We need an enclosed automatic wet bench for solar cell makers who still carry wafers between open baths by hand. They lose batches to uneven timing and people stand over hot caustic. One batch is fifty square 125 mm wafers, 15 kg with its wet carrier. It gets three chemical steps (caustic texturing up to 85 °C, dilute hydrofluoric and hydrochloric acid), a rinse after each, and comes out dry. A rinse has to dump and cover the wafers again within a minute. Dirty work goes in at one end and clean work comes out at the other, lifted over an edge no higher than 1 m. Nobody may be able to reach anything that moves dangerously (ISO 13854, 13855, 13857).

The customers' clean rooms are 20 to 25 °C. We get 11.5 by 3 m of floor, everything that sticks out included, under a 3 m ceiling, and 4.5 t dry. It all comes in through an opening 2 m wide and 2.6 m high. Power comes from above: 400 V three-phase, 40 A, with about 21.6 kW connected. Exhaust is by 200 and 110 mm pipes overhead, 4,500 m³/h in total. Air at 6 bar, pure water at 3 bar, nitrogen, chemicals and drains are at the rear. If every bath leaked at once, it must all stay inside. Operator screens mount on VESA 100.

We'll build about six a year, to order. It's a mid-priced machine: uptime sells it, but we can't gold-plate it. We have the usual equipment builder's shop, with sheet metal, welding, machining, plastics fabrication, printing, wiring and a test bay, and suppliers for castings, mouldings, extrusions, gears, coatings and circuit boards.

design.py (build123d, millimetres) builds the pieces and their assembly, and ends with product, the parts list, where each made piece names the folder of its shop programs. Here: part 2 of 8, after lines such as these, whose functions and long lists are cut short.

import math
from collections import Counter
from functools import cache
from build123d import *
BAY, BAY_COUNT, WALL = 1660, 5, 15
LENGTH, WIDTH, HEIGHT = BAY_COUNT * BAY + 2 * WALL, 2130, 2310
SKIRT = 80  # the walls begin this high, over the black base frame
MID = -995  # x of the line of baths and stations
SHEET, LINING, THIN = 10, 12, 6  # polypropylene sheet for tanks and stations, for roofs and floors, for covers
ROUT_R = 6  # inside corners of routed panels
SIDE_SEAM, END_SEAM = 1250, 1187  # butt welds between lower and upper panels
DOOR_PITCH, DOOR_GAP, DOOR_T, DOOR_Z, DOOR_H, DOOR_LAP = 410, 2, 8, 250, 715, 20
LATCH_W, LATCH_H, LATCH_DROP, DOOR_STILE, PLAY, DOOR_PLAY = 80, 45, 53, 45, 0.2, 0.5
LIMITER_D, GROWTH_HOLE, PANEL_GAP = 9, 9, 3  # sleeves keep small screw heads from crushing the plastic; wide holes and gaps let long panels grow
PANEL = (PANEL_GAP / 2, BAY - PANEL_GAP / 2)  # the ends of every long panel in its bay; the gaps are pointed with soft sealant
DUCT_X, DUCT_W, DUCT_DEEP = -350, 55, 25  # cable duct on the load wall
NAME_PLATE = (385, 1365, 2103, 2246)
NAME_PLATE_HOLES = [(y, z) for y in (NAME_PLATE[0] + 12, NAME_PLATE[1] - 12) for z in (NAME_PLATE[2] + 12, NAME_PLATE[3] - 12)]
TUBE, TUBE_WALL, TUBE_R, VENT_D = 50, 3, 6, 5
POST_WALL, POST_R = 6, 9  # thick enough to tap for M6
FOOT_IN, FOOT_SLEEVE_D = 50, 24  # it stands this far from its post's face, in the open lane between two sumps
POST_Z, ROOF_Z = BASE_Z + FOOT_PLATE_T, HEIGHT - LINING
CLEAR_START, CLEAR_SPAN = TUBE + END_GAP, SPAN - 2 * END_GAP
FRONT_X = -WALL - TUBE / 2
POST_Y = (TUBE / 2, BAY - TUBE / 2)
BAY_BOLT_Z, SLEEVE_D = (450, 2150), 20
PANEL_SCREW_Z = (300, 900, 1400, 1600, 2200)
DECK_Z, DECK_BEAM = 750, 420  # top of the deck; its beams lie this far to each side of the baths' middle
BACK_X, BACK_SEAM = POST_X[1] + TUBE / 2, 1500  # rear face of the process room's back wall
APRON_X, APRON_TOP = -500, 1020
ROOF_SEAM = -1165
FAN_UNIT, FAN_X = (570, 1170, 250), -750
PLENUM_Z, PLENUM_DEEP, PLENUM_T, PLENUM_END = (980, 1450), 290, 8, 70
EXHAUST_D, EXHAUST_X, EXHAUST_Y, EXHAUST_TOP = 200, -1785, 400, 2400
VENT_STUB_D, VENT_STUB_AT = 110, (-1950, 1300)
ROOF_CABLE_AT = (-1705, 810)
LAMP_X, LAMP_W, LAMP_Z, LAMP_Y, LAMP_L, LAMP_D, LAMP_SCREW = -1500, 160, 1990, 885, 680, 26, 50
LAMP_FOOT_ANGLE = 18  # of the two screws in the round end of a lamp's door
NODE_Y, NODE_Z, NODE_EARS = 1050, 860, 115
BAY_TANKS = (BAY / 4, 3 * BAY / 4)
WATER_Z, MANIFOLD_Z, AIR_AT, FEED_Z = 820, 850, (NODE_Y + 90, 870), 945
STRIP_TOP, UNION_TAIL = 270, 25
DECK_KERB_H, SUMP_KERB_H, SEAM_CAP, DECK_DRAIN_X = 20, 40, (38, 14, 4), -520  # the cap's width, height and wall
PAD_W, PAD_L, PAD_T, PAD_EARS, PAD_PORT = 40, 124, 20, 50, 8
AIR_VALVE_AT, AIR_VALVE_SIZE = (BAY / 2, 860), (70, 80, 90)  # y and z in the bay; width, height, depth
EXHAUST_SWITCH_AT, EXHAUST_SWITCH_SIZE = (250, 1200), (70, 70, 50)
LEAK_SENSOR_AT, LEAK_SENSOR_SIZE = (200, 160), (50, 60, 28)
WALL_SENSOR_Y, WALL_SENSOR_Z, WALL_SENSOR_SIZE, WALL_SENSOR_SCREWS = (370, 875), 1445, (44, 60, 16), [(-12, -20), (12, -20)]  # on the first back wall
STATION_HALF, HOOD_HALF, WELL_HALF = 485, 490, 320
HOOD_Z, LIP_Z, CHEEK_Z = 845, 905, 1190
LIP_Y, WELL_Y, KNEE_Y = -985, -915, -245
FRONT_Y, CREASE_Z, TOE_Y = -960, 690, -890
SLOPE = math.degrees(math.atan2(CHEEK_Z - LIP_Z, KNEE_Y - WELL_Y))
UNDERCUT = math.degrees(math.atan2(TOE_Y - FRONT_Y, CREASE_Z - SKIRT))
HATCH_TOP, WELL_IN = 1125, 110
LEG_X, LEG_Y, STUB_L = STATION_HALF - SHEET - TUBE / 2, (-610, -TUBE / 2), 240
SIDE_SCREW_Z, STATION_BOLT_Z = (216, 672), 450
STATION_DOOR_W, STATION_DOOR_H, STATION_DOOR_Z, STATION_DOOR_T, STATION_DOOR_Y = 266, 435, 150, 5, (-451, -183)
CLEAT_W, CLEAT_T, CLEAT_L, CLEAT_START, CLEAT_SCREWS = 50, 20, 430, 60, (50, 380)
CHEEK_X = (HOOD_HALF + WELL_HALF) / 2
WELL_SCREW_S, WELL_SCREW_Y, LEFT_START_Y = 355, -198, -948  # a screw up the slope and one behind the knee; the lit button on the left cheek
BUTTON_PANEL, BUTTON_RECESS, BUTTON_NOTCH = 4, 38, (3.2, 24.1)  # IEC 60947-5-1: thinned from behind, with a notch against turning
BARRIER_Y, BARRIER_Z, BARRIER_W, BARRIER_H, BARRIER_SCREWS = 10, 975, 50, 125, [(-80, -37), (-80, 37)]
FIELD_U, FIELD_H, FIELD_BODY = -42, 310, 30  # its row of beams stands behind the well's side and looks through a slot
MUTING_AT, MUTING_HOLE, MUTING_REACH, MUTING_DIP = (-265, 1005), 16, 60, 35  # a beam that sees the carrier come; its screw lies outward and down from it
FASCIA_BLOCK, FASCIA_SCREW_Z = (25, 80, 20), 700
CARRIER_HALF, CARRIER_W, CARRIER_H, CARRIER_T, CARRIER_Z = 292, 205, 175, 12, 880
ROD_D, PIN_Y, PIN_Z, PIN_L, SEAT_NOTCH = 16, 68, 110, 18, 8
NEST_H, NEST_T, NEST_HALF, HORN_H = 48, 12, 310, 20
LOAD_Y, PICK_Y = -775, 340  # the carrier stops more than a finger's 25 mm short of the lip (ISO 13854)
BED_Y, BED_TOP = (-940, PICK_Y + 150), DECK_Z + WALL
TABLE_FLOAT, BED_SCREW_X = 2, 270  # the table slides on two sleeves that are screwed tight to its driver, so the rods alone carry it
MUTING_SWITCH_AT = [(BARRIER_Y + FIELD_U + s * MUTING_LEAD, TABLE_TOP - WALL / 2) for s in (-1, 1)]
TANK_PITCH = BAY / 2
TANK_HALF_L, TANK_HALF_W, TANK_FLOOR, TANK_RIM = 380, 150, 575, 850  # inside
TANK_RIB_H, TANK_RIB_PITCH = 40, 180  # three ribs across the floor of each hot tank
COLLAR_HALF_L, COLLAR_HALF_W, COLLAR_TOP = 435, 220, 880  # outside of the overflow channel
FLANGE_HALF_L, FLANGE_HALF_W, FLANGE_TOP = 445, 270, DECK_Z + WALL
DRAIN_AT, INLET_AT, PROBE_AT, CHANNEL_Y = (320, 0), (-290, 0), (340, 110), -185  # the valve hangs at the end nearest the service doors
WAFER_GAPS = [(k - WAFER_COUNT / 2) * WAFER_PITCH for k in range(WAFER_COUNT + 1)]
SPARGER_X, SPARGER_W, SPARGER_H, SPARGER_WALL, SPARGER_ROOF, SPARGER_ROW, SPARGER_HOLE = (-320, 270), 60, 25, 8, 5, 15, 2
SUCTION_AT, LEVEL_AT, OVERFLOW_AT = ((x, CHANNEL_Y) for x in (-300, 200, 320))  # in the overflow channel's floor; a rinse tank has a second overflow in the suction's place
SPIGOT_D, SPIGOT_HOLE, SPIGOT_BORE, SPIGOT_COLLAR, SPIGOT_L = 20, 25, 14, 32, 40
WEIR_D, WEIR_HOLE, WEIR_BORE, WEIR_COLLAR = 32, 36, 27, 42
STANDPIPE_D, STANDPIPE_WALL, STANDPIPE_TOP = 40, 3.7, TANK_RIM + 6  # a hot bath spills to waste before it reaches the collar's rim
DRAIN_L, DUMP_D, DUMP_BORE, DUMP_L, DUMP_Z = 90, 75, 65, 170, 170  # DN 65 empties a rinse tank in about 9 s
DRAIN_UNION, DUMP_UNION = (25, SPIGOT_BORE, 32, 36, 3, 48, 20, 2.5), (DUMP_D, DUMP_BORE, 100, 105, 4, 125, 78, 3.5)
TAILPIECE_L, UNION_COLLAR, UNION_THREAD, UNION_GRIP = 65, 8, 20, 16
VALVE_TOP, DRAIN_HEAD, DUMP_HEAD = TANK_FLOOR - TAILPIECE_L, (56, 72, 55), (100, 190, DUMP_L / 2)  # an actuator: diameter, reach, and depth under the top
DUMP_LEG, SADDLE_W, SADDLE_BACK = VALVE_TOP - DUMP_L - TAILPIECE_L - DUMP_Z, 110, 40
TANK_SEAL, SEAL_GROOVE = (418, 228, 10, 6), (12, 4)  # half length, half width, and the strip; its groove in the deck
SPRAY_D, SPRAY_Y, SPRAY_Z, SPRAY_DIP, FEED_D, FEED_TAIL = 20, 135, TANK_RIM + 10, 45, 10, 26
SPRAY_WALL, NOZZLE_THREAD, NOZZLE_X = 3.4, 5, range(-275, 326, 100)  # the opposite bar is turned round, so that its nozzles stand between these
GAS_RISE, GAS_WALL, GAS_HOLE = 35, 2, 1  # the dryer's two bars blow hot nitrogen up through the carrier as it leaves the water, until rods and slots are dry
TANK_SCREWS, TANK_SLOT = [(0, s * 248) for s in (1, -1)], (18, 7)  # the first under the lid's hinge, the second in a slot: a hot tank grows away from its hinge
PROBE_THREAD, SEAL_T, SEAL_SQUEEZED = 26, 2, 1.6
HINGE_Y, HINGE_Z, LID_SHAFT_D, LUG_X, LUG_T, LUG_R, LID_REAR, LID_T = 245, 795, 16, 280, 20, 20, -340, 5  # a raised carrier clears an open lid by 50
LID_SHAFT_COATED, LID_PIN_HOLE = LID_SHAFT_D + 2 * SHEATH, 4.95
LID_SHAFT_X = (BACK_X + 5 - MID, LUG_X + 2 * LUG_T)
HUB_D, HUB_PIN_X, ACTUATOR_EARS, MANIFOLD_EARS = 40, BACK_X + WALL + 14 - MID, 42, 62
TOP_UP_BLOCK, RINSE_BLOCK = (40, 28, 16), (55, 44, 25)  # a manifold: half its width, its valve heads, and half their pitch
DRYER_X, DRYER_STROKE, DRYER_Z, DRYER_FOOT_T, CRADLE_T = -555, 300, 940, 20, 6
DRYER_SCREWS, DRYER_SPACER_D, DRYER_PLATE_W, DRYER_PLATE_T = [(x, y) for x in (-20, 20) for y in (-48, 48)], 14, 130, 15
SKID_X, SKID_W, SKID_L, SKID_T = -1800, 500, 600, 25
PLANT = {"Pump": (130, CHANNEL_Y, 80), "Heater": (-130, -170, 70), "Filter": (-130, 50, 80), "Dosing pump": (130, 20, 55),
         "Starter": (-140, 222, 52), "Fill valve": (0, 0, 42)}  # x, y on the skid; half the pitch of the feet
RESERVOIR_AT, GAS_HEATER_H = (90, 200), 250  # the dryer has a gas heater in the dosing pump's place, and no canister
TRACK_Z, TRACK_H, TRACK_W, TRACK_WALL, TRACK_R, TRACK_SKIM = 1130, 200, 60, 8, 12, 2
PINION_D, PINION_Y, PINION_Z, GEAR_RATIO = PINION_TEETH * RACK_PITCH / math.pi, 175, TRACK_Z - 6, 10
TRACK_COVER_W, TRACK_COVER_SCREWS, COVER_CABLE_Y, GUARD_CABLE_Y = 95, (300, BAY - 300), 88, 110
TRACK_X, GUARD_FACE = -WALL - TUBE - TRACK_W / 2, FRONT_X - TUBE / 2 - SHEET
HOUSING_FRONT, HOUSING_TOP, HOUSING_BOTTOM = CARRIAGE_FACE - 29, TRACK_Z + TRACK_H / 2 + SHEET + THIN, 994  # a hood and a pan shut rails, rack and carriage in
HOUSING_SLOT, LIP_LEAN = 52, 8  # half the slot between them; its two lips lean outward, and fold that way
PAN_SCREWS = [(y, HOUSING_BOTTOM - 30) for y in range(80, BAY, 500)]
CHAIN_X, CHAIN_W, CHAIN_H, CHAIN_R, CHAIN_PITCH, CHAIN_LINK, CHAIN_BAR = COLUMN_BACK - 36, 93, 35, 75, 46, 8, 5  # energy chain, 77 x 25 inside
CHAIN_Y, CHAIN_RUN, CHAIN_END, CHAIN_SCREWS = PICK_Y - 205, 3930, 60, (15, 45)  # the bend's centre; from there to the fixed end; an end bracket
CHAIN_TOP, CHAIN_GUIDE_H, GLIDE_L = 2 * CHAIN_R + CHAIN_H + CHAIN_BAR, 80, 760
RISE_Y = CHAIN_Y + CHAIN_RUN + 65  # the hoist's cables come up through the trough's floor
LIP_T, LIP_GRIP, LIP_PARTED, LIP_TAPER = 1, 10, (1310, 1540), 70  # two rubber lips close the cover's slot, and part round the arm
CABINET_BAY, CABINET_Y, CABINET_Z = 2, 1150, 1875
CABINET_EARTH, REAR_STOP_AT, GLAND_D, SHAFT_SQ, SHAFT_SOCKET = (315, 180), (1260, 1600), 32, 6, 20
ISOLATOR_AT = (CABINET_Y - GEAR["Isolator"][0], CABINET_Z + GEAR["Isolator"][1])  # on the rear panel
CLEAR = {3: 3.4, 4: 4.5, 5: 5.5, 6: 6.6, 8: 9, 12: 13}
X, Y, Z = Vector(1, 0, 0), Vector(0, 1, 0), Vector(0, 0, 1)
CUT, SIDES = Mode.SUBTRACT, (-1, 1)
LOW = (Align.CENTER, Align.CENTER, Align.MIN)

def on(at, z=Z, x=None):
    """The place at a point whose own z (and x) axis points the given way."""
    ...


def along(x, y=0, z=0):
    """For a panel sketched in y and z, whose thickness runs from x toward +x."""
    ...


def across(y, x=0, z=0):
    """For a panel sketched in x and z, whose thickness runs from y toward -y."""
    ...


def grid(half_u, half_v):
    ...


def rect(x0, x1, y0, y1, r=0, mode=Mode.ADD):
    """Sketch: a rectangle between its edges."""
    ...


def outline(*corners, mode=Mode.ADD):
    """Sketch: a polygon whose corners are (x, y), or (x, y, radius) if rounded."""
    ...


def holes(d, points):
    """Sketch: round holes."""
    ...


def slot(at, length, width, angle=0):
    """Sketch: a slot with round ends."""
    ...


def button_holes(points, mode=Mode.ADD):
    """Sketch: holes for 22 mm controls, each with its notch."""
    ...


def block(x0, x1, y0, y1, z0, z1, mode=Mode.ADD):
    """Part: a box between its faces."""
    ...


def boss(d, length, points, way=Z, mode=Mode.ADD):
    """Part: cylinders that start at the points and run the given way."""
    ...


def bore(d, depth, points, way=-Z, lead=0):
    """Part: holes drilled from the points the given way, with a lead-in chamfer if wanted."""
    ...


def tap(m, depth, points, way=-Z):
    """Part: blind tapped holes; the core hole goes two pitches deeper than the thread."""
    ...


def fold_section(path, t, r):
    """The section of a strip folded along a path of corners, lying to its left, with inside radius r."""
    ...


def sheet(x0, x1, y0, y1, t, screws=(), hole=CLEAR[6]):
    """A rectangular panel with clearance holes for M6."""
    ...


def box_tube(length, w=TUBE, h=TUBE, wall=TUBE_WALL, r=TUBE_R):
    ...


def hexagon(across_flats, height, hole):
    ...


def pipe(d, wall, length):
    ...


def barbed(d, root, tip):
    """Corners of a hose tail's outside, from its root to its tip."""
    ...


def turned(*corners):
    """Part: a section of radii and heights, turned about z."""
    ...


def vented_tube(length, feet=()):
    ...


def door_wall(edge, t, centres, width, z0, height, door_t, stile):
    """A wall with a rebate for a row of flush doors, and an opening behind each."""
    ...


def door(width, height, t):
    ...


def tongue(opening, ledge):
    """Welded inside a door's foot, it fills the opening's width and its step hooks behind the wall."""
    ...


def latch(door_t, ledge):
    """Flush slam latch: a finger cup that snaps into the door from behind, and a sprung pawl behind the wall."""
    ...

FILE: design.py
def union(hole, inside, outer_end, inner_end):
    """Welded into the service strip by its flange; each end is given from its root to its tip."""
    seat, flange = (hole - PLAY) / 2, hole / 2 + 5.5
    return turned((inside / 2, inner_end[-1][1]), *inner_end[::-1], (seat, -WALL), (seat, 0), (flange, 0), (flange, THIN), *outer_end, (inside / 2, outer_end[-1][1]))


UNION_ENDS = (THIN, THIN + UNION_TAIL), (-WALL, -WALL - UNION_TAIL)


def make_wall_union():
    return union(SPIGOT_HOLE, SPIGOT_BORE, *[barbed(SPIGOT_D, *end) for end in UNION_ENDS])


def make_overflow_union():
    return union(WEIR_HOLE, WEIR_BORE, *[barbed(WEIR_D, *end) for end in UNION_ENDS])


def make_tube_union():
    """A compression nut at each end grips a 12 mm tube."""
    return union(SPIGOT_HOLE, 12, *[[(11, z) for z in end] for end in UNION_ENDS])


def make_lower_rear_panel():
    with BuildPart() as panel:
        with BuildSketch():
            rect(*PANEL, STRIP_TOP + PANEL_GAP, SIDE_SEAM - PANEL_GAP)
            holes(GROWTH_HOLE, [(y, z) for y in POST_Y for z in PANEL_SCREW_Z[:2]])
            for y in BAY_TANKS:  # hand holds
                slot((y, 1050), 120, 30)
        extrude(amount=WALL)
    return panel.part


def make_upper_rear_panel():
    with BuildPart() as panel:
        with BuildSketch():
            rect(*PANEL, SIDE_SEAM, HEIGHT)
            holes(GROWTH_HOLE, [(y, z) for y in POST_Y for z in PANEL_SCREW_Z[2::2]])
            for k in range(5):  # cooling air for the switchgear
                slot((BAY / 2, 1900 + 30 * k), 400, 11)
        extrude(amount=WALL)
    return panel.part


def make_cabinet_rear_panel():
    with BuildPart() as panel:
        add(make_upper_rear_panel())
        with BuildSketch():
            button_holes([ISOLATOR_AT, REAR_STOP_AT])
        extrude(amount=WALL, mode=CUT)
        bore(BUTTON_RECESS, WALL - BUTTON_PANEL, [(*spot, WALL) for spot in (ISOLATOR_AT, REAR_STOP_AT)])
    return panel.part


def make_front_roof():
    with BuildPart() as roof:
        with BuildSketch():
            rect(ROOF_SEAM, -WALL, *PANEL)
            with Locations((FAN_X, BAY / 2)):
                RectangleRounded(FAN_UNIT[0] - 50, FAN_UNIT[1] - 50, 20, mode=CUT)
        extrude(amount=LINING)
    return roof.part


def make_rear_roof():
    with BuildPart() as roof:
        with BuildSketch():
            rect(WALL - WIDTH, ROOF_SEAM, *PANEL)
            holes(EXHAUST_D + 0.4, [(EXHAUST_X, EXHAUST_Y)])
            holes(VENT_STUB_D - 8, [VENT_STUB_AT])
            holes(45, [ROOF_CABLE_AT])
            holes(16, [(LAMP_X, LAMP_Y + 60)])
            holes(CLEAR[6], [(LAMP_X + s * LAMP_SCREW, LAMP_Y + LINING / 2) for s in SIDES])
        extrude(amount=LINING)
    return roof.part


def make_fan_unit():
    w, length, h = FAN_UNIT
    with BuildPart() as unit:
        Box(w, length, h, align=LOW)
        bore(350, 40, [(0, 0, h)])
        boss(120, 35, [(0, 0, h - 40)])
        with Locations((0, 0, h - 3)):
            for angle in range(0, 180, 30):  # guard over the intake
                Box(360, 4, 4, rotation=(0, 0, angle))
        block(-w / 2 + 30, w / 2 - 30, -length / 2 + 30, length / 2 - 30, 0, 5, CUT)
    return unit.part


def grommet(hole, wall, inside):
    with BuildPart() as ring:
        boss(hole, wall, [(0, 0, 0)])
        boss(hole + 5, 2, [(0, 0, -2), (0, 0, wall)])
        bore(inside, wall + 4, [(0, 0, -2)], Z)
    return ring.part


def make_roof_grommet():
    return grommet(45, LINING, 39)


def make_cable_duct():
    return box_tube(HEIGHT - SKIRT, DUCT_W, DUCT_DEEP, 2, 2)


def make_name_plate():
    with BuildPart() as plate:
        with BuildSketch():
            rect(*NAME_PLATE, 3)
            holes(CLEAR[4], NAME_PLATE_HOLES)
        extrude(amount=2)
    return plate.part


def make_sump_floor():
    return sheet(0, WIDTH - 2 * WALL, 0, CLEAR_SPAN / 2, LINING)


def make_sump_kerb():
    """With the front wall and the service strip it makes each bay's floor a pan of 125 l."""
    return sheet(0, WIDTH - 2 * WALL, 0, SHEET, SUMP_KERB_H)


def seal_ring(y, width):
    """Sketch: a band round the tank at y."""
    half_l, half_w = TANK_SEAL[:2]
    for grow, mode in ((width / 2, Mode.ADD), (-width / 2, CUT)):
        rect(-half_l - grow, half_l + grow, y - half_w - grow, y + half_w + grow, 20 + grow, mode)


def make_tank_seal():
    with BuildPart() as seal:
        with BuildSketch():
            seal_ring(0, TANK_SEAL[2])
        extrude(amount=TANK_SEAL[3])
    return seal.part


def deck(tanks):
    """Back wall, apron and two kerbs make it a pan with a drain of its own."""
    with BuildPart() as panel:
        with BuildSketch():
            rect(BACK_X - MID, APRON_X - MID, *[y - BAY / 2 for y in PANEL])
            holes(SPIGOT_HOLE, [(DECK_DRAIN_X, 0)])
            for y in tanks:
                rect(-TANK_HALF_L - SHEET - 5, TANK_HALF_L + SHEET + 5, y + CHANNEL_Y - WEIR_COLLAR / 2 - 8, y + TANK_HALF_W + SHEET + 8, ROUT_R, CUT)
                holes(6, [(u, y + v) for u, v in TANK_SCREWS])
        extrude(amount=WALL)
        with BuildSketch(Plane.XY.offset(WALL)):
            for y in tanks:
                seal_ring(y, SEAL_GROOVE[0])
        extrude(amount=-SEAL_GROOVE[1], mode=CUT)
    return panel.part


def make_deck():
    return deck([s * TANK_PITCH / 2 for s in SIDES])


def make_first_deck():
    return deck([TANK_PITCH / 2])


def make_last_deck():
    with BuildPart() as panel:
        add(deck([-TANK_PITCH / 2]))
        bore(DRYER_SPACER_D + 2, WALL, [(DRYER_X + x, y - TANK_PITCH / 2, WALL) for x, y in DRYER_SCREWS])
    return panel.part


def make_deck_kerb():
    return sheet(BACK_X + WALL, APRON_X - SHEET, -SHEET / 2, SHEET / 2, DECK_KERB_H)


def make_seam_cap():
    """Straddles the two kerbs at a bay's joint, and is welded to one of them."""
    w, h, t = SEAM_CAP
    with BuildPart() as cap:
        block(BACK_X + WALL, APRON_X - SHEET, -w / 2, w / 2, t - h, t)
        block(BACK_X, APRON_X, t - w / 2, w / 2 - t, -h, 0, CUT)
    return cap.part


def make_trough_floor():
    return sheet(APRON_X, FRONT_X - TUBE / 2, *PANEL, WALL)


def make_feed_floor():
    """The middle bay's trough floor, where the energy chain is fixed."""
    start = WALL + CABINET_BAY * BAY
    with BuildPart() as floor:
        add(make_trough_floor())
        with BuildSketch():
            rect(CHAIN_X - 42, CHAIN_X + 42, RISE_Y - start - 15, RISE_Y - start + 10, ROUT_R)
        extrude(amount=WALL, mode=CUT)
        bore(5, WALL, [(CHAIN_X, CHAIN_Y + CHAIN_RUN - y - start, WALL) for y in CHAIN_SCREWS])
    return floor.part


def make_lane_guard():
    """From the trough's floor up to the track beam: it shuts the hoist's lane off from the service doors."""
    with BuildPart() as guard:
        add(sheet(*PANEL, DECK_Z, TRACK_Z - TRACK_H / 2, SHEET, [(y, TRACK_Z - TRACK_H / 2 - 20) for y in (GUARD_CABLE_Y, BAY - GUARD_CABLE_Y)], 8))
        bore(5, SHEET, [(y, z, SHEET) for y, z in PAN_SCREWS])
    return guard.part


def make_chain_guide():
    return sheet(-SHEET / 2, SHEET / 2, *PANEL, CHAIN_GUIDE_H)


def make_glide_bar():
    """Beyond the chain's fixed end, it carries the upper run."""
    return sheet(-WALL / 2, WALL / 2, -GLIDE_L / 2, GLIDE_L / 2, CHAIN_H)


def make_apron():
    return sheet(*PANEL, DECK_Z, APRON_TOP, SHEET)


def make_track_cover():
    """Roofs the rails, and closes the gap between beam and wall from post to post."""
    inner, edge, wall, post_end = TRACK_W / 2 - TRACK_COVER_W, TRACK_W / 2, TRACK_W / 2 + TUBE - 2, TUBE + PANEL_GAP
    with BuildPart() as cover:
        with BuildSketch():
            outline((inner, PANEL[0]), (edge, PANEL[0]), (edge, post_end, ROUT_R), (wall, post_end), (wall, BAY - post_end), (edge, BAY - post_end, ROUT_R), (edge, PANEL[1]), (inner, PANEL[1]))
            holes(GROWTH_HOLE, [(0, y) for y in TRACK_COVER_SCREWS])
            for y in (COVER_CABLE_Y, BAY - COVER_CABLE_Y):
                slot((edge + TUBE / 2, y), 36, 14, 90)
        extrude(amount=SHEET)
    return cover.part


TRACK_HOOD_FOLD = [(GUARD_FACE, HOUSING_TOP), (HOUSING_FRONT, HOUSING_TOP), (HOUSING_FRONT, PINION_Z + HOUSING_SLOT)], THIN, SHEET
TRACK_PAN_FOLD = [(HOUSING_FRONT, PINION_Z - HOUSING_SLOT), (HOUSING_FRONT, HOUSING_BOTTOM), (GUARD_FACE - THIN, HOUSING_BOTTOM), (GUARD_FACE - THIN, HOUSING_BOTTOM - 50)], THIN, SHEET


def make_track_hood():
    with BuildPart() as hood:
        with BuildSketch():
            fold_section(*TRACK_HOOD_FOLD)
        extrude(amount=PANEL[1] - PANEL[0])
        bore(GROWTH_HOLE, THIN, [(TRACK_X, HOUSING_TOP, PANEL[1] - y) for y in TRACK_COVER_SCREWS], -Y)
    return hood.part


def make_track_pan():
    """Closes the track from below, and catches its grease."""
    with BuildPart() as pan:
        with BuildSketch():
            fold_section(*TRACK_PAN_FOLD)
        extrude(amount=PANEL[1] - PANEL[0])
        bore(6, THIN, [(GUARD_FACE, z, PANEL[1] - y) for y, z in PAN_SCREWS], -X)
    return pan.part


def track_lip(side):
    """One length for the whole line; its channel grips the edges of the hoods, or of the pans. Where a plough bends it aside it is drawn cut back"""
    root, grip, back = (side * z for z in (HOUSING_SLOT - 2, HOUSING_SLOT, HOUSING_SLOT + LIP_GRIP))
    with BuildPart() as lip:
        with BuildSketch(Plane(across(LENGTH - WALL - PANEL[0]))):
            outline((-LIP_T / 2, root), (LIP_T / 2, root), (LIP_T / 2 - LIP_LEAN, side * PLAY), (-LIP_T / 2 - LIP_LEAN, side * PLAY))
            rect(-THIN / 2 - 1.5, THIN / 2 + 1.5, root, back)
            rect(PLAY - THIN / 2, THIN / 2 - PLAY, grip, back, mode=CUT)
        extrude(amount=BAY_COUNT * BAY - PANEL_GAP)
        with BuildSketch(Plane.YZ):
            outline(*[(PICK_Y + y, z) for y, z in plough_edge(side)])
        extrude(amount=2 * LIP_LEAN, both=True, mode=CUT)
    return lip.part


def make_upper_track_lip():
    return track_lip(1)


def make_lower_track_lip():
    return track_lip(-1)


def make_back_wall():
    with BuildPart() as wall:
        with BuildSketch():
            rect(*PANEL, DECK_Z, BACK_SEAM)
            for y in (780, 1440):
                slot((y, 1400), 290, 18)
            for y in BAY_TANKS:
                slot((y, PLENUM_Z[0] + 40), 500, 25)  # draws the fumes off each bath
                holes(HUB_D + 2, [(y + HINGE_Y, HINGE_Z)])
                holes(CLEAR[6], [(y + HINGE_Y + s * ACTUATOR_EARS, HINGE_Z) for s in SIDES])
                holes(34, [(y + s * SPRAY_Y, FEED_Z) for s in SIDES])
                holes(6, [(y, MANIFOLD_Z + s * MANIFOLD_EARS) for s in SIDES])
            holes(GROWTH_HOLE, [(y, z) for y in POST_Y for z in PANEL_SCREW_Z[1:3]])
            holes(6, [(NODE_Y + s * NODE_EARS, NODE_Z) for s in SIDES])
            holes(4, [(y + u, WALL_SENSOR_Z + v) for y in WALL_SENSOR_Y for u, v in WALL_SENSOR_SCREWS])
        extrude(amount=WALL)
    return wall.part


def make_upper_back_wall():
    return sheet(*PANEL, BACK_SEAM, ROOF_Z - TUBE, WALL, [(y, z) for y in POST_Y for z in PANEL_SCREW_Z[3:]], GROWTH_HOLE)


def make_wall_sensor():
    """Looks across the line at a raised carrier."""
    w, h, deep = WALL_SENSOR_SIZE
    with BuildPart() as sensor:
        with BuildSketch():
            RectangleRounded(w, h, 4)
            holes(CLEAR[4], WALL_SENSOR_SCREWS)
        extrude(amount=deep)
        block(5 - w / 2, w / 2 - 5, 2, h / 2 - 4, deep - 1, deep, CUT)
    return sensor.part


PLENUM_FOLD = [(0, PLENUM_Z[1]), (-PLENUM_DEEP, PLENUM_Z[1]), (-PLENUM_DEEP, PLENUM_Z[0]), (0, PLENUM_Z[0])], PLENUM_T, SHEET


def make_plenum():
    with BuildPart() as plenum:
        with BuildSketch():
            fold_section(*PLENUM_FOLD)
        extrude(amount=BAY - 2 * PLENUM_END)
        bore(EXHAUST_D - 10, PLENUM_T, [(EXHAUST_X - BACK_X, PLENUM_Z[1], BAY - PLENUM_END - EXHAUST_Y)], -Y)
        bore(PAD_PORT, PLENUM_T, [(-PLENUM_DEEP, EXHAUST_SWITCH_AT[1], BAY - PLENUM_END - EXHAUST_SWITCH_AT[0])], X)
    return plenum.part


def make_plenum_end():
    path, t, r = PLENUM_FOLD
    with BuildPart() as end:
        with BuildSketch():
            outline(path[0], (*path[1], r + t), (*path[2], r + t), path[3])
        extrude(amount=PLENUM_T)
    return end.part


def make_exhaust_duct():
    return pipe(EXHAUST_D, 5, EXHAUST_TOP - PLENUM_Z[1])


def make_exhaust_damper():
    with BuildPart() as damper:
        add(pipe(EXHAUST_D, 5, 150))
        with Locations(Location((0, 0, 75), (60, 0, 0))):
            Cylinder(EXHAUST_D / 2 - 8, 4)
        boss(12, EXHAUST_D + 20, [(-EXHAUST_D / 2 - 20, 0, 75)], X)
        block(-EXHAUST_D / 2 - 26, -EXHAUST_D / 2 - 20, -12, 80, 65, 85)
    return damper.part


def make_vent_stub():
    return pipe(VENT_STUB_D, 4, 100)


LAMP_FOLD = [(-LAMP_W / 2, ROOF_Z - LAMP_Z), (-LAMP_W / 2, 0), (LAMP_W / 2, 0), (LAMP_W / 2, ROOF_Z - LAMP_Z)], THIN, LAMP_W / 2 - 2 * THIN
LAMP_FOOT_SCREWS = [(s * (THIN + (LAMP_FOLD[2] + THIN / 2) * math.sin(math.radians(LAMP_FOOT_ANGLE))),
                     LAMP_FOLD[2] + THIN - (LAMP_FOLD[2] + THIN / 2) * math.cos(math.radians(LAMP_FOOT_ANGLE))) for s in SIDES]


def make_lamp_shade():
    with BuildPart() as shade:
        with BuildSketch():
            fold_section(*LAMP_FOLD)
        extrude(amount=LAMP_L)
        tap(3, 10, [(x, y, LAMP_L) for x, y in LAMP_FOOT_SCREWS])
    return shade.part


def make_lamp_cap():
    path, t, r = LAMP_FOLD
    with BuildPart() as cap:
        with BuildSketch():
            outline(path[0], (*path[1], r + t), (*path[2], r + t), path[3])
        extrude(amount=LINING)
        bore(LAMP_D + 0.2, 6, [(0, LAMP_W / 2, LINING)])
    return cap.part


def make_lamp_door():
    """The end that unscrews to let the tube out."""
    with BuildPart() as door:
        add(make_lamp_cap())
        tap(5, 16, [(s * LAMP_SCREW, ROOF_Z - LAMP_Z, LINING / 2) for s in SIDES], -Y)
        bore(CLEAR[3], LINING, [(x, y, LINING) for x, y in LAMP_FOOT_SCREWS])
    return door.part


def make_lamp():
    with BuildPart() as lamp:
        Cylinder(LAMP_D / 2, LAMP_L + 12, align=LOW)
    return lamp.part


def make_bay_node():
    """Valve terminal with the bay's remote inputs and outputs."""
    with BuildPart() as node:
        block(-NODE_EARS - 12, NODE_EARS + 12, -50, 50, 0, 6)
        block(-100, -10, -50, 50, 6, 60)
        with Locations((48, 0, 6)):
            with GridLocations(13, 1, 8, 1):
                Box(12, 100, 48, align=LOW)
        bore(CLEAR[6], 6, [(s * NODE_EARS, 0, 6) for s in SIDES])
    return node.part


def make_mounting_pad():
    """Welded to a wall, it takes an instrument's screws; on a plenum the middle hole is the pressure tap."""
    with BuildPart() as pad:
        add(sheet(-PAD_W / 2, PAD_W / 2, -PAD_L / 2, PAD_L / 2, PAD_T, [(0, s * PAD_EARS) for s in SIDES], 6))
        bore(PAD_PORT, PAD_T, [(0, 0, PAD_T)])
    return pad.part


def instrument(w, h, deep):
    block(-12, 12, -PAD_EARS - 10, PAD_EARS + 10, 0, 6)
    block(-w / 2, w / 2, -h / 2, h / 2, 0, deep)
    bore(CLEAR[6], 6, [(0, s * PAD_EARS, 6) for s in SIDES])


def make_air_dump_valve():
    with BuildPart() as valve:
        instrument(*AIR_VALVE_SIZE)
        boss(22, 35, [(s * 20, AIR_VALVE_SIZE[1] / 2, 60) for s in SIDES], Y)  # a coil for each channel
    return valve.part


def make_exhaust_switch():
    """Set to drop at 35 Pa of the plenum's 57."""
    with BuildPart() as switch:
        instrument(*EXHAUST_SWITCH_SIZE)
        boss(50, 6, [(0, 0, EXHAUST_SWITCH_SIZE[2])])
        bore(PAD_PORT, 10, [(0, 0, 0)], Z)
    return switch.part


def make_leak_sensor():
    """Its two electrodes end 2 mm above the sump's floor."""
    with BuildPart() as sensor:
        instrument(*LEAK_SENSOR_SIZE)
        boss(4, LEAK_SENSOR_AT[1] - SKIRT - LINING - 2, [(s * 19, 0, 18) for s in SIDES], -Y)
    return sensor.part


# ================================================================ baths
TANK_FOLD = [(-TANK_HALF_W - SHEET, TANK_RIM - TANK_FLOOR), (-TANK_HALF_W - SHEET, -SHEET), (TANK_HALF_W + SHEET, -SHEET), (TANK_HALF_W + SHEET, TANK_RIM - TANK_FLOOR)], SHEET, SHEET
COLLAR_FOLD = [(COLLAR_HALF_L, 0.25), (COLLAR_HALF_L, COLLAR_HALF_W), (-COLLAR_HALF_L, COLLAR_HALF_W), (-COLLAR_HALF_L, -COLLAR_HALF_W), (COLLAR_HALF_L, -COLLAR_HALF_W), (COLLAR_HALF_L, -0.25)], SHEET, SHEET


def tank_body(drain, inlet):
    with BuildPart() as tank:
        with BuildSketch():
            fold_section(*TANK_FOLD)
        extrude(amount=2 * TANK_HALF_L)
        for d, (x, y) in ((drain + PLAY, DRAIN_AT), (inlet, INLET_AT), (CLEAR[12], PROBE_AT)):
            bore(d, SHEET, [(y, 0, TANK_HALF_L + x)], -Y)
    return tank.part


def make_tank_body():
    return tank_body(DRAIN_UNION[0], SPIGOT_HOLE)


def make_rinse_body():
    return tank_body(DUMP_D, WEIR_HOLE)


def make_tank_end():
    path, t, r = TANK_FOLD
    with BuildPart() as end:
        with BuildSketch():
            outline(path[0], (*path[1], r + t), (*path[2], r + t), path[3])
        extrude(amount=SHEET)
    return end.part


def make_tank_rib():
    """Welded under a hot tank's floor, it keeps the floor from sagging and the nests upright."""
    half = TANK_HALF_W - SHEET
    return sheet(-WALL / 2, WALL / 2, -half, half, TANK_RIB_H)


def make_rinse_flange():
    half_l, half_w, relief = TANK_HALF_L + SHEET, TANK_HALF_W + SHEET, 4
    with BuildPart() as flange:
        with BuildSketch():
            rect(-FLANGE_HALF_L, FLANGE_HALF_L, -FLANGE_HALF_W, FLANGE_HALF_W, 10)
            rect(-half_l, half_l, -half_w, half_w, mode=CUT)
            holes(2 * relief, grid(half_l - 2.8, half_w - 2.8))  # corner reliefs, filled by the weld
            holes(WEIR_HOLE, [OVERFLOW_AT, SUCTION_AT])
            holes(CLEAR[6], TANK_SCREWS[:1])
            slot(TANK_SCREWS[1], *TANK_SLOT, 90)
        extrude(amount=WALL)
    return flange.part


def make_tank_flange():
    """A hot bath's channel feeds the pump, and has its own level probe."""
    with BuildPart() as flange:
        add(make_rinse_flange())
        bore(CLEAR[12], WALL, [(*LEVEL_AT, WALL)])
    return flange.part


def make_standpipe():
    return pipe(STANDPIPE_D, STANDPIPE_WALL, STANDPIPE_TOP - FLANGE_TOP)


def make_tank_collar():
    with BuildPart() as collar:
        with BuildSketch():
            fold_section(*COLLAR_FOLD)
        extrude(amount=COLLAR_TOP - FLANGE_TOP)
        bore(FEED_D + PLAY, SHEET, [(-COLLAR_HALF_L, s * SPRAY_Y, SPRAY_Z - FLANGE_TOP) for s in SIDES], X)
    return collar.part


def horn(side):
    """Corners of a nest's end from its seat outward: the slanted face centres the carrier."""
    seat = CARRIER_HALF + 0.5
    return [(side * (seat + 1), 0, 2.5), (side * (seat + 8), HORN_H), (side * NEST_HALF, HORN_H)]


def make_nest():
    with BuildPart() as nest:
        with BuildSketch():
            outline(*horn(1), (NEST_HALF, -NEST_H), (-NEST_HALF, -NEST_H), *horn(-1)[::-1])
            for x in (-180, 0, 180):
                slot((x, -NEST_H / 2), 130, 20)  # lets the bath flow through
        extrude(amount=NEST_T)
    return nest.part


def make_sparger():
    """Welded over the inlet, it sends two even jets up every gap between the wafers. Drawn upside down."""
    half = SPARGER_W / 2
    with BuildPart() as sparger:
        with BuildSketch():
            rect(*SPARGER_X, -half, half, 10 + SPARGER_WALL)
            holes(SPARGER_HOLE, [(x, s * SPARGER_ROW) for x in WAFER_GAPS for s in SIDES])
        extrude(amount=SPARGER_H)
        with BuildSketch(Plane.XY.offset(SPARGER_H)):
            rect(SPARGER_X[0] + SPARGER_WALL, SPARGER_X[1] - SPARGER_WALL, SPARGER_WALL - half, half - SPARGER_WALL, 10)
        extrude(amount=SPARGER_ROOF - SPARGER_H, mode=CUT)
        bore(SPARGER_HOLE, SPARGER_WALL, [(SPARGER_X[1], 0, SPARGER_H - 3)], -X)  # it empties with the tank
    return sparger.part


def spigot(d, hole, inside, collar):
    """Barbed hose tail, welded into its hole from below."""
    seat = (hole - PLAY) / 2
    return turned((inside / 2, -SHEET), (seat, -SHEET), (seat, 0), (collar / 2, 0), (collar / 2, 5), *barbed(d, 5, SPIGOT_L), (inside / 2, SPIGOT_L))

def make_spigot():
    return spigot(SPIGOT_D, SPIGOT_HOLE, SPIGOT_BORE, SPIGOT_COLLAR)


def make_weir_spigot():
    return spigot(WEIR_D, WEIR_HOLE, WEIR_BORE, WEIR_COLLAR)


def make_feed_tail():
    return turned((3.5, -SHEET), (FEED_D / 2, -SHEET), (FEED_D / 2, 0), (8, 0), (8, 4), *barbed(FEED_D, 4, FEED_TAIL), (3.5, FEED_TAIL))


def tailpiece(sizes):
    """The half of a union that is welded on; its sealing face lies on z = 0."""
    outside, inside, collar = (d / 2 for d in sizes[:3])
    return turned((inside, 0), (collar, 0), (collar, UNION_COLLAR), (outside, UNION_COLLAR), (outside, TAILPIECE_L), (inside, TAILPIECE_L))


def union_nut(sizes):
    """Its lip draws the tailpiece's collar against the valve; flutes give the hand a grip."""
    outside, _, _, thread, _, nut, _, _ = sizes
    with BuildPart() as part:
        boss(nut, UNION_GRIP + 2 * UNION_COLLAR, [(0, 0, -UNION_GRIP)])
        with PolarLocations(nut / 2 + 2, 12):
            Cylinder(4, 2 * TAILPIECE_L, mode=CUT)
        bore(thread, UNION_GRIP + UNION_COLLAR, [(0, 0, UNION_COLLAR)])
        bore(outside + 2 * PLAY, UNION_COLLAR, [(0, 0, UNION_COLLAR)], Z)
    return part.part


def union_ring(sizes):
    """As it lies in its groove, under a face on z = 0 that squeezes it by a fifth."""
    inside, cord = sizes[-2:]
    with BuildPart() as ring:
        with Locations((0, 0, -0.3 * cord)):
            Torus((inside + cord) / 2, cord / 2)
    return ring.part


def union_end(sizes, z, way):
    """Part: a valve's threaded end, from its face at z inward, with the O-ring's groove."""
    inside, cord = sizes[-2:]
    boss(sizes[3], UNION_THREAD, [(0, 0, z)], way)
    with BuildSketch(Plane(on((0, 0, z), way)), mode=Mode.PRIVATE) as groove:
        Circle(inside / 2 + cord)
        Circle(inside / 2 - 0.4 * cord, mode=CUT)
    extrude(groove.sketch, amount=0.8 * cord, dir=way, mode=CUT)


def make_drain_tailpiece():
    return tailpiece(DRAIN_UNION)


def make_drain_nut():
    return union_nut(DRAIN_UNION)


def make_drain_ring():
    return union_ring(DRAIN_UNION)


def make_dump_tailpiece():
    return tailpiece(DUMP_UNION)


def make_dump_nut():
    return union_nut(DUMP_UNION)


def make_dump_ring():
    return union_ring(DUMP_UNION)


def make_drain_valve():
    """It hangs in a union, and its hose pulls off."""
    end = DRAIN_L + UNION_TAIL
    with BuildPart() as valve:
        union_end(DRAIN_UNION, 0, Z)
        add(turned((0, UNION_THREAD), (20, UNION_THREAD), (20, DRAIN_L), *barbed(SPIGOT_D, DRAIN_L, end), (0, end)))
        boss(DRAIN_HEAD[0], DRAIN_HEAD[1] - 12, [(12, 0, DRAIN_HEAD[2])], X)
        bore(SPIGOT_BORE, end, [(0, 0, end)])
    return valve.part


def make_dump_valve():
    """With both nuts run back it comes out sideways, and leaves the tank free to be lifted."""
    with BuildPart() as valve:
        boss(120, DUMP_L - 2 * UNION_THREAD, [(0, 0, UNION_THREAD)])
        union_end(DUMP_UNION, 0, Z)
        union_end(DUMP_UNION, DUMP_L, -Z)
        boss(*DUMP_HEAD[:2], [(0, 0, DUMP_HEAD[2])], X)
        bore(DUMP_BORE, DUMP_L, [(0, 0, DUMP_L)])
    return valve.part


def make_dump_elbow():
    with BuildPart() as elbow:
        with BuildLine(Plane.XZ) as path:
            FilletPolyline((0, DUMP_LEG), (0, 0), (-DUMP_LEG, 0), radius=DUMP_D)
        with BuildSketch(Plane.XY.offset(DUMP_LEG)):
            Circle(DUMP_D / 2)
            Circle(DUMP_BORE / 2, mode=CUT)
        sweep(path=path.line)
    return elbow.part


def make_dump_pipe():
    return pipe(DUMP_D, (DUMP_D - DUMP_BORE) / 2, WIDTH + MID + DRAIN_AT[0] - DUMP_LEG + 35)


def make_dump_saddle():
    """Carries the waste pipe while the valve is out; the origin lies on the pipe's axis."""
    with BuildPart() as saddle:
        with BuildSketch():
            rect(-SADDLE_W / 2, SADDLE_W / 2, SKIRT + LINING - DUMP_Z, -SHEET)
            holes(DUMP_D, [(0, 0)])
        extrude(amount=WALL)
    return saddle.part


def manifold(half, head, pitch):
    """One inlet and two air-operated valves, each with its flow limiter."""
    with BuildPart() as part:
        block(-15, 15, -MANIFOLD_EARS - 12, MANIFOLD_EARS + 12, 0, 6)
        block(-half, half, -50, 50, 0, 60)
        boss(head, 20, [(half, s * pitch, 30) for s in SIDES], X)
        bore(CLEAR[6], 6, [(0, s * MANIFOLD_EARS, 6) for s in SIDES])
    return part.part


def make_water_manifold():
    return manifold(*TOP_UP_BLOCK)


def make_rinse_manifold():
    """60 l/min to the sparger and 15 to the spray bars cover the wafers in 34 s and fill the tank in 50; its two overflows carry 90."""
    return manifold(*RINSE_BLOCK)


def level_probe(length):
    with BuildPart() as probe:
        with BuildSketch():
            RegularPolygon(9.5, 6, major_radius=False)
        extrude(amount=25)
        boss(12, PROBE_THREAD, [(0, 0, 0)], -Z)
        boss(8, length, [(0, 0, 0)], -Z)
    return probe.part


def make_bath_probe():
    return level_probe(250)


def make_weir_probe():
    """Reads the channel's whole depth, where a circulating bath's gains and losses show."""
    return level_probe(COLLAR_TOP - DECK_Z - 5)


def make_probe_seal():
    return pipe(19, 3.5, SEAL_T)


def make_probe_nut():
    return hexagon(19, 8, 12)


def collar_bar(wall, hole, spots):
    """A pipe from one end of the collar to the other, with a row of holes."""
    half = COLLAR_HALF_L - SHEET
    with BuildPart() as bar:
        add(pipe(SPRAY_D, wall, 2 * half))
        bore(hole, SPRAY_D / 2, [(0, SPRAY_D / 2, half + x) for x in spots], -Y)
    return bar.part


def make_spray_bar():
    return collar_bar(SPRAY_WALL, 6, NOZZLE_X)


def make_spray_nozzle():
    """Its cone is 280 wide at the wafers, so that every face is wetted from its own side."""
    with BuildPart() as nozzle:
        add(hexagon(8, 7, 1.2))
        boss(6, NOZZLE_THREAD, [(0, 0, 0)], -Z)
        bore(3, NOZZLE_THREAD + 4, [(0, 0, 4)])
    return nozzle.part


def make_gas_bar():
    """A jet for every gap between the wafers."""
    return collar_bar(GAS_WALL, GAS_HOLE, WAFER_GAPS)


def make_lid():
    with BuildPart() as lid:
        with BuildSketch():
            rect(LID_REAR, COLLAR_HALF_L, 5 - COLLAR_HALF_W - HINGE_Y, LUG_R, 10)
        extrude(amount=LID_T)
    return lid.part


def hinge_block(r, reach, hole):
    with BuildPart() as part:
        with BuildSketch():
            Circle(r)
            rect(-r, r, 0, reach)
            holes(hole, [(0, 0)])
        extrude(amount=LUG_T)
    return part.part


def make_lid_lug():
    with BuildPart() as lug:
        add(hinge_block(LUG_R, COLLAR_TOP - HINGE_Z, LID_SHAFT_COATED + 0.1))
        bore(5, 2 * LUG_R, [(LUG_R, 0, LUG_T / 2)], -X)
    return lug.part


def make_lid_bearing():
    return hinge_block(LUG_R - 2, HINGE_Z - FLANGE_TOP, LID_SHAFT_COATED + PLAY)


def make_lid_shaft():
    with BuildPart() as shaft:
        Cylinder(LID_SHAFT_D / 2, LID_SHAFT_X[1] - LID_SHAFT_X[0], align=LOW)
        bore(LID_PIN_HOLE, LID_SHAFT_D, [(LID_SHAFT_D / 2, 0, x - LID_SHAFT_X[0]) for x in (HUB_PIN_X, -LUG_X, LUG_X)], -X)
    return shaft.part


def make_lid_pin():
    with BuildPart() as pin:
        Cylinder(2.5, 2 * LUG_R, align=LOW)
        chamfer(pin.edges().filter_by(GeomType.CIRCLE), 0.5)
    return pin.part


def make_lid_actuator():
    with BuildPart() as case:
        block(-55, 55, -35, 35, -60, 0)
        bore(HUB_D + 0.1, 50, [(0, 0, 0)])
        bore(6, 14, [(s * ACTUATOR_EARS, 0, 0) for s in SIDES])
        boss(10, 12, [(-55, s * 16, -30) for s in SIDES], -X)
    return case.part


def make_lid_actuator_hub():
    pin = HUB_PIN_X + MID - BACK_X
    with BuildPart() as hub:
        boss(HUB_D, pin + 61.9, [(0, 0, -49.9)])
        bore(LID_SHAFT_COATED + 0.1, pin + 7, [(0, 0, pin + 12)], lead=0.8)
        bore(5, HUB_D, [(HUB_D / 2, 0, pin)], -X)
    return hub.part


def make_dryer_plate():
    """Welded between two frame tubes under the deck, it takes the cradle's tipping moment."""
    return sheet(BACK_X - MID - DRYER_X, -DECK_BEAM - TUBE / 2 - DRYER_X, -DRYER_PLATE_W / 2, DRYER_PLATE_W / 2, DRYER_PLATE_T, DRYER_SCREWS, 8)


def make_dryer_spacer():
    return pipe(DRYER_SPACER_D, (DRYER_SPACER_D - CLEAR[8]) / 2, WALL + DRYER_FOOT_T)


def make_dryer_foot():
    """A kerb round the spacers that keeps the deck's wet from the frame."""
    with BuildPart() as foot:
        with BuildSketch():
            RectangleRounded(80, DRYER_PLATE_W, ROUT_R)
            holes(DRYER_SPACER_D + PLAY, DRYER_SCREWS)
        extrude(amount=DRYER_FOOT_T)
    return foot.part


def make_dryer_axis():
    """Sealed ball screw slide with its stepper on top."""
    low = DRYER_Z - DECK_Z - DRYER_FOOT_T - 40
    with BuildPart() as axis:
        block(-30, 30, -60, 60, 0, 10)
        block(-30, 30, -30, 30, 10, low + DRYER_STROKE + 110)
        block(-28, 28, -28, 28, low + DRYER_STROKE + 110, low + DRYER_STROKE + 190)
        block(5, 20, -20, 20, low, low + DRYER_STROKE + 80, CUT)
        block(20, 30, -8, 8, low, low + DRYER_STROKE + 80, CUT)
        bore(CLEAR[8], 10, [(x, y, 10) for x, y in DRYER_SCREWS])
    return axis.part


def make_dryer_carriage():
    with BuildPart() as carriage:
        block(30.1, 50, -40, 40, -40, 40)
        block(19.9, 30.1, -7.9, 7.9, -40, 40)
        block(5.1, 19.9, -19.9, 19.9, -40, 40)
        bore(6, 14, [(50, y, z) for y, z in grid(25, 25)], -X)
    return carriage.part


def make_cradle_head():
    return sheet(-PIN_Y - 15, PIN_Y + 15, -45, 45, THIN, grid(25, 25))


def make_cradle_arm():
    """Reaches over the rim and down the dryer's rear end; its origin is the middle of the carrier's seat."""
    root, top, leg = DRYER_X + 50 + THIN, DRYER_Z - TANK_FLOOR - NEST_H, (3 - TANK_HALF_L, 33 - TANK_HALF_L)
    with BuildPart() as arm:
        with BuildSketch():
            outline(*horn(1), (NEST_HALF, 8 - NEST_H), (leg[0], 8 - NEST_H, 10), (leg[0], top - 35, 10), (root, top - 35), (root, top + 35), (leg[1], top + 10, 20),
                    (leg[1], HORN_H, 10), *horn(-1)[-2::-1])
        extrude(amount=CRADLE_T)
    return arm.part


def make_pump_skid():
    with BuildPart() as skid:
        with BuildSketch():
            RectangleRounded(SKID_W, SKID_L, 10)
            holes(8, [(x, y + s * ears) for x, y, ears in PLANT.values() for s in SIDES])
        extrude(amount=SKID_T)
    return skid.part


def plant_foot(name):
    ears = PLANT[name][2]
    block(-40, 40, -ears - 14, ears + 14, 0, 10)
    bore(CLEAR[8], 10, [(0, s * ears, 10) for s in SIDES])


def make_pump():
    with BuildPart() as pump:
        plant_foot("Pump")
        block(-35, 35, -35, 35, 10, 40)
        boss(120, 180, [(-70, 0, 90)], X)
        boss(140, 50, [(110, 0, 90)], X)
        boss(WEIR_D, 30, [(160, 0, 90)], X)
        boss(SPIGOT_D, 50, [(135, 0, 140)])
        block(-50, 20, -35, 35, 140, 185)
    return pump.part


def vessel(name, d, height, port=SPIGOT_D):
    with BuildPart() as part:
        plant_foot(name)
        boss(d, height, [(0, 0, 10)])
        boss(d + 16, 40, [(0, 0, height - 30)])
        boss(port, 30, [(0, s * 28, height + 10) for s in SIDES])
    return part.part


def make_heater():
    return vessel("Heater", 90, 330)


def make_filter():
    return vessel("Filter", 110, 330)


def make_gas_heater():
    return vessel("Dosing pump", 70, GAS_HEATER_H, FEED_D)


def make_fill_valve():
    """Meters an etch bath's charge from the works' supply, or the dryer's nitrogen."""
    with BuildPart() as valve:
        plant_foot("Fill valve")
        block(-25, 25, -28, 28, 10, 90)
        boss(FEED_D, 20, [(0, 0, 90)])
    return valve.part


def make_dosing_pump():
    with BuildPart() as pump:
        plant_foot("Dosing pump")
        block(-40, 40, -40, 40, 10, 150)
        boss(60, 30, [(40, 0, 90)], X)
    return pump.part


def make_starter():
    with BuildPart() as box:
        plant_foot("Starter")
        block(-70, 70, -40, 40, 10, 170)
    return box.part


def make_reservoir():
    with BuildPart() as can:
        with BuildSketch():
            RectangleRounded(230, 160, 25)
        extrude(amount=290)
        fillet(can.edges().group_by(Axis.Z)[-1], 20)
        boss(55, 25, [(0, 0, 290)])
    return can.part


# ================================================================ stations
def make_station_leg():
    with BuildPart() as leg:
        add(box_tube(DECK_Z - POST_Z, wall=POST_WALL, r=POST_R))
        bore(6, POST_WALL, [(TUBE / 2, 0, z - POST_Z) for z in SIDE_SCREW_Z], -X)
        bore(SLEEVE_D + PLAY, TUBE, [(0, -TUBE / 2, STATION_BOLT_Z - POST_Z)], Y)
    return leg.part


def make_leg_cap():
    with BuildPart() as cap:
        with BuildSketch():
            RectangleRounded(TUBE, TUBE, POST_R)
        extrude(amount=4)
        with BuildSketch():
            RectangleRounded(TUBE - 2 * POST_WALL, TUBE - 2 * POST_WALL, POST_R - POST_WALL)
        extrude(amount=-12)
        chamfer(cap.edges().group_by(Axis.Z)[0], 1)
        block(-16, 16, -16, 16, -12, 0, CUT)
    return cap.part


def make_station_runner():
    length = LEG_Y[1] - LEG_Y[0] - TUBE
    return vented_tube(length, [length - FOOT_IN])


def make_station_stub():
    return vented_tube(STUB_L, [FOOT_IN])


def make_station_cross_tube():
    return vented_tube(2 * LEG_X - TUBE)


def make_bed_tube():
    """The cross tube at the wall, thick enough to tap for the shuttle's bed."""
    half = LEG_X - TUBE / 2
    with BuildPart() as tube:
        add(box_tube(2 * half, wall=POST_WALL, r=POST_R))
        bore(VENT_D, POST_WALL, [(TUBE / 2, 0, half)], -X)
        bore(6, POST_WALL, [(-TUBE / 2, 0, half + s * BED_SCREW_X) for s in SIDES], X)
    return tube.part


FRONT_FOLD = [(FRONT_Y, HOOD_Z), (FRONT_Y, CREASE_Z), (TOE_Y, SKIRT)], SHEET, SHEET
CHEEK_FOLD = [(0, CHEEK_Z), (KNEE_Y, CHEEK_Z), (WELL_Y, LIP_Z), (LIP_Y + SHEET, LIP_Z)], SHEET, SHEET
CHEEK_SHIFT = SHEET * math.tan(math.radians(SLOPE / 2))
CHEEK_UNDERSIDE = [(0, CHEEK_Z - SHEET), (KNEE_Y + CHEEK_SHIFT, CHEEK_Z - SHEET, SHEET), (WELL_Y + CHEEK_SHIFT, LIP_Z - SHEET, 2 * SHEET), (LIP_Y + SHEET, LIP_Z - SHEET)]
SIDE_EDGE = [(0, SKIRT), (0, HOOD_Z), (FRONT_Y + SHEET, HOOD_Z), (FRONT_Y + SHEET, CREASE_Z + SHEET * math.tan(math.radians(UNDERCUT / 2))),
             (TOE_Y + SHEET / math.cos(math.radians(UNDERCUT)), SKIRT)]
SIDE_SCREWS = [(y, z) for y in LEG_Y for z in SIDE_SCREW_Z]
ON_FRONT = Pos(0, TOE_Y, SKIRT) * Rot(90 + UNDERCUT, 0, 0)  # on the undercut front: y up along it, z outward
ON_CHEEK = Pos(CHEEK_X, WELL_Y, LIP_Z) * Rot(SLOPE, 0, 0)  # on the right cheek: y up along it, z outward
ON_LEFT_CHEEK = Pos(-CHEEK_X, LEFT_START_Y, LIP_Z)
CLEAT_X = STATION_HALF - SHEET - CLEAT_W / 2
FRONT_TOP_SCREWS = [(s * (STATION_HALF - SHEET - FASCIA_BLOCK[1] / 2), HOOD_Z - FASCIA_BLOCK[0] / 2) for s in SIDES]
UNDER_CHEEK = [place * Pos(0, 0, -SHEET - FASCIA_BLOCK[0] / 2) for place in (Pos(0, WELL_Y, LIP_Z) * Rot(SLOPE, 0, 0) * Pos(0, WELL_SCREW_S), Pos(0, WELL_SCREW_Y, CHEEK_Z))]


def make_station_side():
    with BuildPart() as side:
        with BuildSketch():
            outline(*SIDE_EDGE)
            holes(LIMITER_D + PLAY, SIDE_SCREWS)
        extrude(amount=SHEET)
    return side.part


def make_station_door_side():
    with BuildPart() as side:
        add(door_wall(SIDE_EDGE, SHEET, STATION_DOOR_Y, STATION_DOOR_W, STATION_DOOR_Z, STATION_DOOR_H, STATION_DOOR_T, DOOR_LAP))
        bore(LIMITER_D + PLAY, SHEET, [(y, z, SHEET) for y, z in SIDE_SCREWS])
    return side.part


def make_station_door():
    return door(STATION_DOOR_W, STATION_DOOR_H, STATION_DOOR_T)


def make_station_latch():
    return latch(STATION_DOOR_T, SHEET - STATION_DOOR_T)


def make_station_tongue():
    return tongue(STATION_DOOR_W - 2 * DOOR_LAP, SHEET - STATION_DOOR_T)


def on_fold(place, half):
    """A place of the station, seen from a strip that is sketched in y and z and starts at x = -half."""
    return along(-half).inverse() * place


def make_station_front():
    with BuildPart() as front:
        with BuildSketch():
            fold_section(*FRONT_FOLD)
        extrude(amount=2 * STATION_HALF)
        with BuildSketch(Plane(on_fold(ON_FRONT, STATION_HALF))):
            with Locations(*[(s * CLEAT_X, CLEAT_START + v) for s in SIDES for v in CLEAT_SCREWS]):
                Circle(4)
        extrude(amount=-SHEET, mode=CUT)
        bore(8, SHEET, [(FRONT_Y, z, STATION_HALF + x) for x, z in FRONT_TOP_SCREWS], X)
    return front.part


def make_cleat():
    with BuildPart() as cleat:
        with BuildSketch():
            rect(-CLEAT_W / 2, CLEAT_W / 2, 0, CLEAT_L)
            holes(6, [(0, v) for v in CLEAT_SCREWS])
        extrude(amount=CLEAT_T)
    return cleat.part


def make_hood_side():
    with BuildPart() as side:
        with BuildSketch():
            outline((0, HOOD_Z), *CHEEK_UNDERSIDE, (LIP_Y + SHEET, HOOD_Z))
        extrude(amount=SHEET)
    return side.part


def make_well_side():
    with BuildPart() as side:
        with BuildSketch():
            outline((BED_Y[0], DECK_Z), (WELL_IN, DECK_Z), (WELL_IN, HATCH_TOP - SHEET), (0, HATCH_TOP - SHEET, ROUT_R), *CHEEK_UNDERSIDE[:3], (BED_Y[0], LIP_Z - SHEET))
            with Locations((BARRIER_Y, BARRIER_Z)):
                RectangleRounded(BARRIER_W + 1, BARRIER_H + 1, ROUT_R, mode=CUT)
            holes(4, [(BARRIER_Y + u, BARRIER_Z + v) for u, v in BARRIER_SCREWS])
            slot((BARRIER_Y + FIELD_U, BARRIER_Z), FIELD_H, 12, 90)
            holes(CLEAR[6], [(place.position.Y, place.position.Z) for place in UNDER_CHEEK])
            holes(12, MUTING_SWITCH_AT)
            holes(MUTING_HOLE, [MUTING_AT])
            holes(CLEAR[6], [Vector(MUTING_AT) - X.rotate(Axis.Z, MUTING_DIP) * MUTING_REACH])
        extrude(amount=SHEET)
    return side.part


def plain_cheek():
    with BuildPart() as cheek:
        with BuildSketch():
            fold_section(*CHEEK_FOLD)
        extrude(amount=HOOD_HALF - WELL_HALF)
    return cheek.part


def cheek_with_buttons(place, spots):
    face = Plane(place)
    with BuildPart() as cheek:
        add(plain_cheek())
        with BuildSketch(face):
            button_holes(spots)
        extrude(amount=-SHEET, mode=CUT)
        bore(BUTTON_RECESS, SHEET - BUTTON_PANEL, [face.from_local_coords((*spot, -SHEET)) for spot in spots], face.z_dir)
    return cheek.part


def make_cheek():
    return cheek_with_buttons(on_fold(ON_LEFT_CHEEK, HOOD_HALF), [(0, 0)])
